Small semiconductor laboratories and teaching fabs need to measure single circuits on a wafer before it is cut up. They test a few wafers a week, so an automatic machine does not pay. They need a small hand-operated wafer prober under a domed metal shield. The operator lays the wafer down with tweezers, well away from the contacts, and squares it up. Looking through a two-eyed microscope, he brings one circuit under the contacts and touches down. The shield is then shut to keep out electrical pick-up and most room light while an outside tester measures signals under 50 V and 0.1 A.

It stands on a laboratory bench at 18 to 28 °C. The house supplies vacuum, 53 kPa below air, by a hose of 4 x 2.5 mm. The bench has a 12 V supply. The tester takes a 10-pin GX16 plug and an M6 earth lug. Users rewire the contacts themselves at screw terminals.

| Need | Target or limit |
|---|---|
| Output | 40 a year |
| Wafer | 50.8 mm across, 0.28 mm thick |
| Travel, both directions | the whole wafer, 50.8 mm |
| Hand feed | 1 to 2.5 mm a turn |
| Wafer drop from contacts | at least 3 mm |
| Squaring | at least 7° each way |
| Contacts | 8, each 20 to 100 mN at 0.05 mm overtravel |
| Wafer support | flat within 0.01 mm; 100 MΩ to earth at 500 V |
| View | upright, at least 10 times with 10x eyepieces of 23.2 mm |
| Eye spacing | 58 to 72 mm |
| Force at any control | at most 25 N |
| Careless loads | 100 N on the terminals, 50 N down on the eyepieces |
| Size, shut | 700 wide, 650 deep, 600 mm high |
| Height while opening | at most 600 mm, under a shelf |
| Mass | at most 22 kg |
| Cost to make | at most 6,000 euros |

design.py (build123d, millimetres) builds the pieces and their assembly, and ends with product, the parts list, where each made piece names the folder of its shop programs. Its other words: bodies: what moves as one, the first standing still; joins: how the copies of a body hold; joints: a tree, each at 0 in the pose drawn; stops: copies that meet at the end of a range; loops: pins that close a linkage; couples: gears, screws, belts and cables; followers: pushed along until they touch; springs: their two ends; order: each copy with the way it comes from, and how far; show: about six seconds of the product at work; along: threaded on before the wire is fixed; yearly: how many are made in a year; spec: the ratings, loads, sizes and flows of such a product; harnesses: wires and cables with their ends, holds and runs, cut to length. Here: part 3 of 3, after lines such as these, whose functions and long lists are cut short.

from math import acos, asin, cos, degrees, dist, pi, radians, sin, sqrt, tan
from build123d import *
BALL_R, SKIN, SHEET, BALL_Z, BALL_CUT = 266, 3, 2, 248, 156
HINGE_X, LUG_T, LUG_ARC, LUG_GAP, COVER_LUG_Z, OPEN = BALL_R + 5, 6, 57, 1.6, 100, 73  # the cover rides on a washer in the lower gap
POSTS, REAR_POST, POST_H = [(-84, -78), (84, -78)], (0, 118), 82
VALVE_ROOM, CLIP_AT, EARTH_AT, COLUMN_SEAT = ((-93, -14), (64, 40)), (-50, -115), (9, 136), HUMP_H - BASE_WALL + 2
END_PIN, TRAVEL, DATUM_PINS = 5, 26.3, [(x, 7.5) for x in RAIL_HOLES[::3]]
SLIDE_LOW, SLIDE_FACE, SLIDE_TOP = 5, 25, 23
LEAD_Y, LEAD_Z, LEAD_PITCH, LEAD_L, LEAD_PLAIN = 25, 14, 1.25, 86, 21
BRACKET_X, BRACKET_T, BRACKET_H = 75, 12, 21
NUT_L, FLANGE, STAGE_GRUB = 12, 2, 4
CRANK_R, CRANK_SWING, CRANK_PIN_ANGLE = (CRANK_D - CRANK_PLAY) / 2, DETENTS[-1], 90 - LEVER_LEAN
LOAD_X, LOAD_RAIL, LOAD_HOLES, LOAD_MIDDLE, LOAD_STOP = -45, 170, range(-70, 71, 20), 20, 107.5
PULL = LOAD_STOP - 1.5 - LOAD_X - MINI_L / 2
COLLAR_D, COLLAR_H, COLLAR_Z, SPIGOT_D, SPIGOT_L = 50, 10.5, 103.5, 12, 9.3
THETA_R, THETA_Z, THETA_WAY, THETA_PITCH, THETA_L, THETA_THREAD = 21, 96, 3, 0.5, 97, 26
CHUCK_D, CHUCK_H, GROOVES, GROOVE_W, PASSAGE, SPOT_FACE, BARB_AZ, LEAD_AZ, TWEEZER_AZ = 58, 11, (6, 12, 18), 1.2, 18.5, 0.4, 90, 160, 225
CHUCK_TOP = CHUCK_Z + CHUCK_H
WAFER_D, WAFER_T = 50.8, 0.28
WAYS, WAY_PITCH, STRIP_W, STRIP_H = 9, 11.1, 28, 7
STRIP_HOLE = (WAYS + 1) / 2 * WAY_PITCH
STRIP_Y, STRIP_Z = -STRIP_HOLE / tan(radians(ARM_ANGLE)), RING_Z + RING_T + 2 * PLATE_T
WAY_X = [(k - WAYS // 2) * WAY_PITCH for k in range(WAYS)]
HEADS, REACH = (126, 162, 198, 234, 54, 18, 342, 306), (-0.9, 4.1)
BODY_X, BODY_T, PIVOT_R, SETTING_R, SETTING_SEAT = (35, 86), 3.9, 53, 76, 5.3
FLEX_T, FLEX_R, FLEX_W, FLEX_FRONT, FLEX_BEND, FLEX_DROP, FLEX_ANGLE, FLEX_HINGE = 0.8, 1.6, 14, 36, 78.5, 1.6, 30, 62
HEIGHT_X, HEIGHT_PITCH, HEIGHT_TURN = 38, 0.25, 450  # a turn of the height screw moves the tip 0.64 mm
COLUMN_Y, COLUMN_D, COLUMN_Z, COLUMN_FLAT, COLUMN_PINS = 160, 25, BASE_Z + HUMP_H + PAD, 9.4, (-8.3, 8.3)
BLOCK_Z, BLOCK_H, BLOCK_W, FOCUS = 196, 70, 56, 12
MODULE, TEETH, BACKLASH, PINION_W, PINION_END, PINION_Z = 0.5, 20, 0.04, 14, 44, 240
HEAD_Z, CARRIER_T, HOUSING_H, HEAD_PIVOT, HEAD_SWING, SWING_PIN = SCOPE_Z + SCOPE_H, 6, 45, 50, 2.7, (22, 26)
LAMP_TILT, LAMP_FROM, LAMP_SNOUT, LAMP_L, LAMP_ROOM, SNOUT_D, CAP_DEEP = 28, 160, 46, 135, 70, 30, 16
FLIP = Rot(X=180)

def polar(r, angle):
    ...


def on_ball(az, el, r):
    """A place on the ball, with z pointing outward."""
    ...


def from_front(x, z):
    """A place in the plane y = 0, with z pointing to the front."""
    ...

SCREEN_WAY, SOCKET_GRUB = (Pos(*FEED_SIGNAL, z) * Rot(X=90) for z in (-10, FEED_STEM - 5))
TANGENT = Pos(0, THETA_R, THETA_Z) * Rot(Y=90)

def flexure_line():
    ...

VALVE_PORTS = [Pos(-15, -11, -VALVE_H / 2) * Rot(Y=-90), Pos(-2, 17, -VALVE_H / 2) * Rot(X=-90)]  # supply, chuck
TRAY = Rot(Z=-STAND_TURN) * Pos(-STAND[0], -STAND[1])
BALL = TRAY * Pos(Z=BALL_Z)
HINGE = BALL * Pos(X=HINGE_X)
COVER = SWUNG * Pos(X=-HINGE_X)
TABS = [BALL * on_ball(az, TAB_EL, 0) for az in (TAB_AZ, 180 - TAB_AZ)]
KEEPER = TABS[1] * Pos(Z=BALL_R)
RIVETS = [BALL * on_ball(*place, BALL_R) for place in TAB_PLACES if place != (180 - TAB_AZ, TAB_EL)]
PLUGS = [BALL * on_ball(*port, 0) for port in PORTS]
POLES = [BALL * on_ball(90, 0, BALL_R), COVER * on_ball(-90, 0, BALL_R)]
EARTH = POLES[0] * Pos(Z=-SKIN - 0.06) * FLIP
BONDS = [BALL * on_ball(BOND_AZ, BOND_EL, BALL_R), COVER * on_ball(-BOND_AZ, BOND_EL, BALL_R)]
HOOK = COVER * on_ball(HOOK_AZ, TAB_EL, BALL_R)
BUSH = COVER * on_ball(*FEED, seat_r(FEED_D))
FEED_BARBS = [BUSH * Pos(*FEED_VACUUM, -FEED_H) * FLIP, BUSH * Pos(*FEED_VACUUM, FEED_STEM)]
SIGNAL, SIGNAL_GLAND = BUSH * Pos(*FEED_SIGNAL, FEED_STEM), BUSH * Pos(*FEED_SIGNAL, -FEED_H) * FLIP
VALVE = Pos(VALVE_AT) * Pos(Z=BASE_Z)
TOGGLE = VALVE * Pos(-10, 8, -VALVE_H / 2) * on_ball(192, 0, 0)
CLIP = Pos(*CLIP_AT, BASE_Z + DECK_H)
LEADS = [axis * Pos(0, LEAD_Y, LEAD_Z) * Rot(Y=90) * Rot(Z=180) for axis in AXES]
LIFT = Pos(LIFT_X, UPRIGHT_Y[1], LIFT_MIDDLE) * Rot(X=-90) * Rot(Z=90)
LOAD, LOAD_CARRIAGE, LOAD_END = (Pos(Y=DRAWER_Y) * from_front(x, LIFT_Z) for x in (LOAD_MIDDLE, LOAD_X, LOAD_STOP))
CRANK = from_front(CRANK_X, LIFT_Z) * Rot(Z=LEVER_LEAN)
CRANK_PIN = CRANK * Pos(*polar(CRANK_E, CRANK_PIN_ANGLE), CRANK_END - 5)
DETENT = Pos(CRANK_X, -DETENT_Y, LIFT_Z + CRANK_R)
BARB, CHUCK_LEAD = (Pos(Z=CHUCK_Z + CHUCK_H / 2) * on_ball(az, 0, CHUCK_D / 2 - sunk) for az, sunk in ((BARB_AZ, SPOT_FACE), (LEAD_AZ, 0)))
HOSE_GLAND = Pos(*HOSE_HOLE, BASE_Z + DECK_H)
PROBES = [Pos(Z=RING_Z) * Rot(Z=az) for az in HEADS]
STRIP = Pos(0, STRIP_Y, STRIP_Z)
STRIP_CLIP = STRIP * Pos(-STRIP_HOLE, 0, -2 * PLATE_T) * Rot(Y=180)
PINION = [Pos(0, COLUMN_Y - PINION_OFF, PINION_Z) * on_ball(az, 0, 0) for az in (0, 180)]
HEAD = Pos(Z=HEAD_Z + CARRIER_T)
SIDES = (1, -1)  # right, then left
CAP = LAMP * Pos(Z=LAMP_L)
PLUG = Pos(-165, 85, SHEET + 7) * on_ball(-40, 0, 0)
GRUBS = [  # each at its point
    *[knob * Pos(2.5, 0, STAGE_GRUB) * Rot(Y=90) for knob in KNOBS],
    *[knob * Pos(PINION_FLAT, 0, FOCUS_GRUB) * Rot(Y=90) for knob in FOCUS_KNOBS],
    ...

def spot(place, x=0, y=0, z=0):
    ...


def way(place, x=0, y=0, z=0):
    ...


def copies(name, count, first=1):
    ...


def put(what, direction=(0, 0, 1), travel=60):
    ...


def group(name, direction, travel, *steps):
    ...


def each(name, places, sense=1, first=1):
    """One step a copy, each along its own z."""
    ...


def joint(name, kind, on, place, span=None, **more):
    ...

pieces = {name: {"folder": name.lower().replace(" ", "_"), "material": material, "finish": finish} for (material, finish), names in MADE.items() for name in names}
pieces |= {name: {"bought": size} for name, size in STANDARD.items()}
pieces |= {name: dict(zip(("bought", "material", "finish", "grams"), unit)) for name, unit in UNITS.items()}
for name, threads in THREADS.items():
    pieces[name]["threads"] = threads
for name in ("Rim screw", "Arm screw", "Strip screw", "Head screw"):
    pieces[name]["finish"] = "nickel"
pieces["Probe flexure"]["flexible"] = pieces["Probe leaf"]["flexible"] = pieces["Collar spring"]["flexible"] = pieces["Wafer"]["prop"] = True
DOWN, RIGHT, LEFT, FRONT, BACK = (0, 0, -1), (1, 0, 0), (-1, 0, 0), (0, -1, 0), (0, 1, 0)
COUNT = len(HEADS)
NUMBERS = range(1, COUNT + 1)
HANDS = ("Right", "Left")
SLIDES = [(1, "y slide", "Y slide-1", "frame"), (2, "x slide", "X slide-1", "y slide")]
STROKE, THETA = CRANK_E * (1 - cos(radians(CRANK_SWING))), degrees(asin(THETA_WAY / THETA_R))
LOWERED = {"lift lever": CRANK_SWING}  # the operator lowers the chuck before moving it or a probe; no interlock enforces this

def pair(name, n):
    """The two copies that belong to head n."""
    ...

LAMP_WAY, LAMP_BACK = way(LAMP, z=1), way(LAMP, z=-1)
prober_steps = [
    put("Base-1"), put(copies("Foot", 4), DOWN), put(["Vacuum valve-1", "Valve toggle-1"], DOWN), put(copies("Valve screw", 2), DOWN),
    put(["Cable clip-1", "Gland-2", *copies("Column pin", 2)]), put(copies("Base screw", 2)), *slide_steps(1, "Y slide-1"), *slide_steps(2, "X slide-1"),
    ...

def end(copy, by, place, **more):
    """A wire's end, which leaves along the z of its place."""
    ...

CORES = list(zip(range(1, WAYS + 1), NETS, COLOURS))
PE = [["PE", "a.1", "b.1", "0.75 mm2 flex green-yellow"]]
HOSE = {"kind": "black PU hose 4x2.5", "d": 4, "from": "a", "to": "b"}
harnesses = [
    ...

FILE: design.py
    {
        "name": "Chuck lead", "after": "Ring screw-1",
        "ends": {"a": end("Chuck terminal-1", "ring M3", CHUCK_LEAD * Rot(X=90), row=way(CHUCK_LEAD, z=1)), "b": end("Strip terminal-5", "screw", STRIP * Pos(0, 10, STRIP_H + 1.5) * Rot(X=-90))},
        "holds": {
            "c": {"tie": "Gland-2", "at": spot(HOSE_GLAND, -6.3, 0, 6.5), "along": DOWN},
            **{name: {"tie": "Post-1", "at": spot(Pos(POSTS[0]), -7.8, 0, z), "along": [0, 0, 1]} for name, z in (("d", 52), ("e", 105))},
        },
        "runs": [["a", 145, [-35, 50, 116], [-70, 72, 100], "c", 195, [-82, 60, 36], [-92, -55, 36], "d", 55, "e", 155, [-88, -98, 120], [-30, -122, 138], [0, -117, STRIP_Z + 3], "b"]],
        "wires": [["CHUCK", "a.1", "b.1", "AWG28 silicone black", 0.1]],
    },
    {
        "name": "Chuck hose", "after": "Plate screw-8",
        "ends": {"a": end("Vacuum valve-1", "fitting", VALVE * VALVE_PORTS[1] * Pos(Z=8)), "b": end("Barb-1", "fitting", BARB * Pos(Z=10))},
        "holds": {"c": {"by": "Gland-2", "at": spot(HOSE_GLAND, z=6), "along": [0, 0, 1]}},
        "runs": [["a", 105, [-72, 62, 9], "c", 170, [-58, 86, 110], [-25, 75, 122], "b"]],
        "cables": [HOSE],
    },
    {
        "name": "Vacuum supply",
        "ends": {"a": end("Vacuum valve-1", "fitting", VALVE * VALVE_PORTS[0] * Pos(Z=8)), "b": end("Feed barb-1", "fitting", FEED_BARBS[0] * Pos(Z=10))},
        "runs": [["a", 740, [-138, -70, 8], [-120, -165, 8], [-30, -195, 15], [75, -190, 70], [135, -140, 200], "b"]],
        "cables": [HOSE],
    },
    {
        "name": "Signal cable", "after": "Bond nut-2",
        "ends": {
            **{f"t{k}": end(f"Strip terminal-{k}", "solder", STRIP * Pos(x, 0, -10) * FLIP) for k, x in enumerate(WAY_X, 1)},
            "s": {"by": "strip", "at": spot(STRIP_CLIP, 14, -10, 3.3), "along": RIGHT},
            "b": end("Signal socket-1", "solder", SIGNAL * Pos(Z=-8) * FLIP, row=way(SIGNAL, x=1), pitch=1),
        },
        "holds": {
            "y": {"at": spot(STRIP_CLIP, 4, -4, 16), "along": LEFT},
            "c": {"by": "Cable clip-1", "at": spot(CLIP, 0, -10, 3.3), "along": LEFT},
            "d": {"by": "Cable clip-2", "at": spot(STRIP_CLIP, 0, -10, 3.3), "along": RIGHT},
            "g": {"by": "Signal gland-1", "at": spot(SIGNAL_GLAND, z=6), "along": way(BUSH, z=1), "after": "Set screw-11"},
        },
        "runs": [
            *[[f"t{k}", round(x + STRIP_HOLE + 11), "y"] for k, x in enumerate(WAY_X, 1)],
            ["y", 36, "s", 14, "d", 160, [-10, -142, 92], "c"],
            ["c", 800, [-112, -140, 38], [-125, -195, 12], [-70, -232, 6], [40, -238, 20], [125, -190, 80], [150, -130, 200], "g", 45, "b"],
        ],
        "wires": [[net, f"t{k}.1", f"s.{k}", f"AWG28 {colour}", 0.1] for k, net, colour in CORES],
        "cables": [{"kind": "9x0.08 screened black cable", "d": 4.8, "from": "s", "to": "b", "cores": [[net, str(k), str(k), colour, 0.1] for k, net, colour in CORES]}],
    },
    {
        "name": "Lamp cord", "after": "Lamp plug-1",  # from a fused 12 V supply outside; the plug's screws lie inside it, behind its cord grip
        "ends": {"a": end("Lamp socket-1", "lead", CAP * Pos(Z=-CAP_DEEP)), "b": end("Lamp plug-1", "screw", PLUG * FLIP, pitch=1.6, fitted_in_place=True)},
        "holds": {"c": {"by": "Gland-1", "at": spot(CAP, z=10), "along": LAMP_WAY}},
        "runs": [["a", 26, "c", 540, [-18, 158, 420], [-42, 162, 385], [-80, 185, 240], [-130, 165, 95], [-190, 120, 18], "b"]],
        "cables": [{"kind": "2x0.25 black cable", "d": 4, "from": "a", "to": "b", "cores": [["+12V", "1", "1", "red", 0.2], ["0V", "2", "2", "black", 0.2]]}],
    },
    {
        "name": "Earth lead", "after": "Lamp plug-1",  # all ring lugs go under screws and nuts that are drawn fully home
        "ends": {"a": end("Base screw-2", "ring M4", Pos(*EARTH_AT, COLUMN_Z) * on_ball(40, 0, 0)), "b": end("Earth stud-1", "ring M6", EARTH * Pos(Z=0.5) * Rot(Y=90), row=way(EARTH, z=1))},
        "runs": [["a", 235, [35, 200, 125], [0, 265, 180], "b"]],
        "wires": PE,
    },
    {
        "name": "Screen earth", "after": "Bond nut-2",  # from pin 10, which also takes the signal cable's screen
        "ends": {"a": end("Signal socket-1", "solder", SIGNAL * Pos(0, -4, -8) * FLIP), "b": end("Bond screw-2", "ring M4", BONDS[1] * Pos(Z=-SKIN - 0.5) * Rot(Y=-90), row=way(BONDS[1], z=-1))},
        "runs": [["a", 165, spot(BUSH * SCREEN_WAY, z=8), spot(BUSH * SCREEN_WAY, z=26), spot(BUSH, 40, -15, -14), "b"]],
        "wires": [["PE", "a.1", "b.1", "AWG22 green-yellow"]],
    },
    {
        "name": "Cover bond",
        "ends": {name: end(f"Bond screw-{n}", "ring M4", BONDS[n - 1] * Rot(Y=90), row=way(BONDS[n - 1], z=1)) for n, name in enumerate("ab", 1)},
        "runs": [["a", 130, spot(HINGE, 8, 0, -55), "b"]],
        "wires": PE,
    },
    {
        "name": "Instrument earth",  # goes on to the tester's ground post
        "ends": {"a": end("Earth stud-1", "ring M6", POLES[0] * Pos(Z=5.2) * Rot(Y=90), row=way(POLES[0], z=1)), "b": {"by": "open", "at": spot(TRAY, 0, BALL_R + 30, 3), "out": way(TRAY, y=-1)}},
        "runs": [["a", 270, "b"]],
        "wires": PE,
    },
]

product = {
    "name": "Hand wafer prober in a spherical shield",
    "yearly": 40,
    "pieces": pieces,
    "bodies": {
        "frame": ["Floor-1"],
        "cover": ["Cover-1", *copies("Cover lug", 2), "Hook washer-1", "Hook wave washer-1", "Hook pivot-1", "Hook nut-1", "Pole screw-1", "Pole nut-2", "Bond screw-2", "Bond nut-2", "Feedthrough-1", "Feedthrough nut-1", "Signal socket-1", "Set screw-11", "Signal gland-1", *copies("Feed barb", 2)],
        "hook": ["Hook-1"],
        "valve": ["Valve toggle-1"],
        "y slide knob": ["Lead screw-1", "Stage knob-1", "Set screw-1"],
        "y slide": ["Y slide-1", "Carriage-1", *copies("Carriage screw", 4), "Lead nut-1", "Rail-2", *copies("Rail screw", 4, 5), *copies("End pin", 2, 3), *copies("Datum pin", 2, 3), "Bracket-2", *copies("Bracket screw", 2, 3)],
        "x slide knob": ["Lead screw-2", "Stage knob-2", "Set screw-2"],
        "x slide": ["X slide-1", "Carriage-2", *copies("Carriage screw", 4, 5), "Lead nut-2", "Lift rail-1", *copies("Lift screw", 3), "Crank stop-1", "Detent-1"],
        "lift lever": ["Lift crank-1", "Crank pin-1", "Lift lever-1"],
        "detent": ["Detent ball-1"],
        "lift": ["Lift plate-1", "Lift carriage-1", "Drawer carriage-1", *copies("Plate screw", 8)],
        "drawer": ["Drawer-1", "Drawer rail-1", *copies("Drawer screw", len(LOAD_HOLES)), "Drawer stop-1", "Drawer magnet-1", "Theta plunger-1"],
        "theta knob": ["Theta screw-1", "Stage knob-3", "Set screw-3"],
        "plunger": ["Plunger pin-1"],
        "chuck": ["Collar-1", "Collar spring-1", "Collar washer-1", "Collar screw-1", "Guide pin-1", "Chuck-1", *copies("Chuck screw", 2), "Barb-1", "Chuck terminal-1", "Wafer-1"],
        "focus": ["Focus block-1", *copies("Pinion bush", 2), *copies("Wave washer", 3), "Focus lock-1", "Scope body-1", *copies("Scope screw", 4), "Nose-1", "Objective-1", *copies("Swing pin", 2), "Head knob-1",
                  *copies("Gib screw", 2), *copies("Set screw", 3, 6), "Lamp house-1", "Condenser-1", "Lamp cap-1", "Lamp socket-1", *copies("Socket screw", 2), "Lamp-1", "Gland-1"],
        **{f"probe {n}": [f"Probe body-{n}", *pair("Flexure screw", n)] for n in NUMBERS},
        **{f"height {n}": [f"Height screw-{n}"] for n in NUMBERS},
        **{f"arm {n}": [*[f"Probe {name}-{n}" for name in ("flexure", "block", "leaf", "blade")], *pair("Probe pin", n), *pair("Probe rivet", n)] for n in NUMBERS},
        "focus knob": ["Pinion-1", *copies("Focus knob", 2), *copies("Set screw", 2, 4)],
        **{f"{hand.lower()} eye": [f"{hand} carrier-1", f"{hand} housing-1", *copies("Housing screw", 3, 3 * n - 2), f"Set screw-{n + 8}", *copies("Head screw", n - 1),
                                  *[f"{name}-{n}" for name in ("Tube lens", "Rhomb prism", "Roof prism", "Eye tube")]] for n, hand in enumerate(HANDS, 1)},
    },
    "joins": [
        ["Tray wall-1", "Floor-1", "weld"], ["Hood-1", "Tray wall-1", "weld"],  # TIG
        *[[f"{a}-{n}", b.format(n), how] for n in (1, 2) for a, b, how in [
            ("Hood lug", "Hood-1", "weld"), ("Cover lug", "Cover-1", "weld"), ("Cover stop", "Hood lug-{}", "press"), ("End pin", "Base-1", "press"),
            ("Datum pin", "Base-1", "press"), ("Column pin", "Base-1", "press"), ("Pinion bush", "Focus block-1", "press"), ("Swing pin", "Scope body-1", "press")]],
        *[[f"Stud-{n}", f"Post-{n}", "glue"] for n in (1, 2)], ["Head knob-1", "Scope body-1", "glue"], ["Detent-1", "X slide-1", "glue"], ["Theta plunger-1", "Drawer-1", "glue"],  # thread locker
        *[[mount, "Ring-1", "glue"] for mount in copies("Tie mount", COUNT)],
        *[[pin, "Y slide-1", "press"] for pin in copies("End pin", 2, 3) + copies("Datum pin", 2, 3)],
        *[[f"Lead nut-{n}", slide, "press"] for n, _, slide, _ in SLIDES],
        *[[foot, other, how] for foot in copies("Foot", 4) for other, how in (("Base-1", "glue"), ("Floor-1", "rests"))],
        ["Guide pin-1", "Collar-1", "press"], ["Crank pin-1", "Lift crank-1", "press"], ["Drawer stop-1", "Drawer-1", "press"], ["Drawer magnet-1", "Drawer-1", "glue"], ["Setting lever-1", "Base-1", "rests"],
        *[[terminal, "Terminal strip-1", "press"] for terminal in copies("Strip terminal", WAYS)],  # the strip is sold with them fixed in it
        ["Wafer-1", "Chuck-1", "rests"],
        ["Lamp-1", "Lamp socket-1", "press"],  # sprung contacts grip its pins, and it pulls out by hand
        ["Focus stop-1", "Column-1", "press"], ["Lamp plug-1", "Floor-1", "rests"], ["Objective-1", "Nose-1", "glue"], ["Condenser-1", "Lamp house-1", "glue"],
        *[[f"Probe {a}-{n}", f"Probe {b}-{n}", how] for n in NUMBERS for a, b, how in (("leaf", "block", "glue"), ("blade", "leaf", "solder"))],
        *[[f"Probe pin-{n + k}", f"Probe leaf-{n}", "solder"] for n in NUMBERS for k in (0, COUNT)],  # above and below the block's tongue
        *[[f"{name}-{n}", f"{hand} carrier-1", "glue"] for n, hand in enumerate(HANDS, 1) for name in ("Tube lens", "Rhomb prism", "Roof prism")],
    ],
    "joints": [
        joint("cover", "hinge", "frame", HINGE, [-OPEN, 90 - OPEN], holds_by="hand"),
        joint("hook", "hinge", "cover", HOOK, holds_by=["Hook wave washer-1", "Hook-1"]),
        joint("valve", "hinge", "frame", Pos(TOGGLE.position), [-24, 0], holds_by=["Vacuum valve-1", "Valve toggle-1"]),
        *[made for n, name, _, on in SLIDES for made in (joint(name, "slide", on, LEADS[n - 1], [-TRAVEL, TRAVEL], after=LOWERED), joint(name + " knob", "hinge", on, LEADS[n - 1], [-360 * TRAVEL / LEAD_PITCH, 360 * TRAVEL / LEAD_PITCH], after=LOWERED))],
        joint("lift lever", "hinge", "x slide", CRANK, [0, CRANK_SWING], holds_by=["Detent ball-1", "Lift crank-1"]),
        joint("detent", "slide", "x slide", DETENT, [0, 0.6]),
        joint("lift", "slide", "x slide", Pos(LIFT.position), [-STROKE - 0.01, 0.01]),
        joint("drawer", "slide", "lift", LOAD_CARRIAGE * Rot(Y=-90), [0, PULL], after=LOWERED, holds_by=["Drawer magnet-1", "Lift plate-1"]),
        joint("theta knob", "screw", "drawer", TANGENT, [-360 * THETA_WAY / THETA_PITCH, 360 * THETA_WAY / THETA_PITCH], pitch=THETA_PITCH, after=LOWERED),
        joint("chuck", "hinge", "drawer", Pos(Z=COLLAR_Z), [-THETA, THETA], after=LOWERED),
        joint("plunger", "slide", "drawer", TANGENT, [-THETA_WAY, THETA_WAY]),
        # Each head also swings about its shoulder screw; only its reach and height are joints here
        *[joint(f"probe {n}", "slide", "frame", probe * Pos(X=PIVOT_R) * Rot(Y=90), REACH, after=LOWERED, holds_by=[f"Probe washer-{n}", f"Probe body-{n}"]) for n, probe in enumerate(PROBES, 1)],
        *[joint(f"height {n}", "screw", f"probe {n}", probe * Pos(X=HEIGHT_X), [-HEIGHT_TURN, HEIGHT_TURN], pitch=HEIGHT_PITCH, after=LOWERED) for n, probe in enumerate(PROBES, 1)],
        *[joint(f"arm {n}", "hinge", f"probe {n}", probe * from_front(FLEX_HINGE, flexure_line()[-1][1]), [-0.8, 0.8], after=LOWERED, flexes=f"Probe flexure-{n}") for n, probe in enumerate(PROBES, 1)],
        joint("focus", "slide", "frame", Pos(0, COLUMN_Y, PINION_Z), [-FOCUS, FOCUS], holds_by=["Focus lock-1", "Column-1"]),
        joint("focus knob", "hinge", "focus", PINION[0], [-degrees(2 * FOCUS / MODULE / TEETH), degrees(2 * FOCUS / MODULE / TEETH)], holds_by=["Wave washer-1", "Focus knob-1"]),
        *[joint(f"{hand.lower()} eye", "hinge", "focus", HEAD * Pos(Y=HEAD_PIVOT), [-HEAD_SWING, HEAD_SWING], holds_by=[brake, f"{hand} carrier-1"]) for hand, brake in zip(HANDS, ("Scope body-1", "Wave washer-3"))],
    ],
    "stops": [
        {"joint": name, "at": end, "between": pair} for name, end, *pair in [
            ("cover", -OPEN, "Cover-1", "Hood-1"), ("cover", 90 - OPEN, "Cover lug-1", "Cover stop-1"),
            *[(name, side * TRAVEL, f"Carriage-{n}", f"End pin-{2 * n - (side < 0)}") for n, name, *_ in SLIDES for side in SIDES],
            *[("lift lever", end, "Lift crank-1", "Crank stop-1") for end in (0, CRANK_SWING)],
            ("drawer", 0, "Drawer-1", "Lift plate-1"), ("drawer", PULL, "Drawer stop-1", "Drawer carriage-1"),
            *[("chuck", side * THETA, "Guide pin-1", "Drawer-1") for side in SIDES],
            *[(f"probe {n}", end, f"Probe body-{n}", f"Probe screw-{n}") for n in NUMBERS for end in REACH],
            ("focus", -FOCUS, "Focus block-1", "Focus stop-1"), ("focus", FOCUS, "Focus block-1", "Top washer-1"),
            *[(f"{hand.lower()} eye", side * HEAD_SWING, f"{hand} carrier-1", f"Swing pin-{n}") for n, hand in enumerate(HANDS, 1) for side in SIDES],
        ]
    ],
    "loops": [{"between": ["lift", "lift lever"], "type": "slot", "at": spot(CRANK_PIN, z=2), "axis": FRONT, "along": RIGHT}],
    "couples": [
        *[{"follows": name, "drive": name + " knob", "ratio": -LEAD_PITCH / 360, "between": [f"Lead nut-{n}", f"Lead screw-{n}"]} for n, name, *_ in SLIDES],
        {"follows": "focus", "drive": "focus knob", "ratio": -radians(MODULE * TEETH / 2), "between": ["Rack-1", "Pinion-1"]},
    ],
    "followers": [
        {"joint": "detent", "between": ["Detent ball-1", "Lift crank-1"], "toward": -1},
        {"joint": "chuck", "between": ["Guide pin-1", "Theta screw-1"], "toward": 1},
        {"joint": "plunger", "between": ["Plunger pin-1", "Guide pin-1"], "toward": -1},
        *[{"joint": f"arm {n}", "between": [f"Probe flexure-{n}", f"Height screw-{n}"], "toward": -1} for n in NUMBERS],
    ],
    "springs": [{"copy": f"Slide spring-{n}", "from": [name, spot(LEADS[n - 1], z=SLIDE_FACE + FLANGE)], "to": [on, spot(LEADS[n - 1], z=BRACKET_X)]} for n, name, _, on in SLIDES],
    "order": [
        put("Floor-1"), put("Tray wall-1"), put("Hood-1"), put(copies("Hood lug", 2), way(BALL, x=1)), put("Cover stop-1"), put("Cover stop-2", DOWN, 30),
        *each("Rim tab", TABS, -1), *each("Rivet", RIVETS), *each("Keeper", [KEEPER]), *each("Keeper nut", [KEEPER], -1),
        *each("Port plug", PLUGS, -1), *each("Port nut", PLUGS), *each("Earth stud", [EARTH]), *each("Pole nut", POLES[:1]), *each("Earth nut", POLES[:1]),
        *group("prober", way(TRAY, y=-1), 500, *prober_steps), put("Lamp plug-1"),
        *group(
            "cover", way(COVER, y=-1), 120, put("Cover-1"), put(copies("Cover lug", 2), way(COVER, x=1)),
            *[step for name in ("Hook washer", "Hook", "Hook wave washer", "Hook pivot") for step in each(name, [HOOK])], *each("Hook nut", [HOOK], -1),
            *each("Pole screw", POLES[1:]), *each("Pole nut", POLES[1:], -1, 2), *each("Feedthrough", [BUSH], -1), *each("Feedthrough nut", [BUSH]),
            *each("Feed barb", FEED_BARBS), *each("Signal gland", [SIGNAL_GLAND]),
        ),
        put("Hinge washer-1", way(BALL, x=1), 40), put(copies("Hinge pin", 2), travel=20), put(copies("E-clip", 2), way(BALL, x=1), 20),
        *[step for n, bond in enumerate(BONDS, 1) for step in (put(f"Bond screw-{n}", way(bond, z=1), 15), put(f"Bond nut-{n}", way(bond, z=-1), 15))],
        *each("Signal socket", [SIGNAL]), *each("Set screw", GRUBS[10:], first=11),
    ],
    "harnesses": harnesses,
    "show": [
        {"light": True, "seconds": 0.4},
        {"move": LOWERED, "seconds": 0.5},
        {"move": {"drawer": PULL}, "seconds": 0.8},
        {"move": {"drawer": 0}, "seconds": 0.7},
        {"move": {"x slide knob": 2880, "y slide knob": 2880, "theta knob": 720, "focus knob": 60}, "seconds": 1},
        {"move": {"lift lever": 0, "focus knob": 0}, "seconds": 0.6},
        {"move": {"cover": -OPEN}, "seconds": 1.1},
        {"move": {"hook": 267}, "seconds": 0.5},
        {"move": {"hook": 0}, "seconds": 0.4},
        {"move": {"cover": 0}, "seconds": 0.9},
    ],
    "spec": {
        "mates": [["Chuck-1", "wafer chuck 50.8", [0, 0, CHUCK_TOP], [0, 0, 1]], ["Feed barb-2", "hose barb 2.5"], *[[tube, "eyepiece 23.2"] for tube in copies("Eye tube", 2)]],
        "wafer": WAFER_D, "vacuum": ["Chuck-1"], "mbar": 480, "range_c": [18, 28], "volts": 12, "watts": 2.5,
        # Air is drawn from the grooves through chuck, hose, valve, hose and feedthrough; only the two made stretches are listed
        "flows": [{"of": "vacuum", "bar": -0.53, "in": inlet, "out": outlet} for inlet, outlet in (
            ([*polar(GROOVES[1], BARB_AZ), CHUCK_TOP - 1], spot(BARB, z=9)), [spot(barb, z=9) for barb in FEED_BARBS])],
        "loads": [{"on": "Terminal strip-1", "newtons": 100}, {"on": "Scope body-1", "newtons": 50}, {"joint": "lift lever", "newtons": 50}],
        "work": [{"drive": "lift lever", "by": "finger", "out": "lift", "travel": 3}, *[{"drive": name + " knob", "by": "finger", "out": name, "travel": 51} for _, name, *_ in SLIDES]],
    },
}
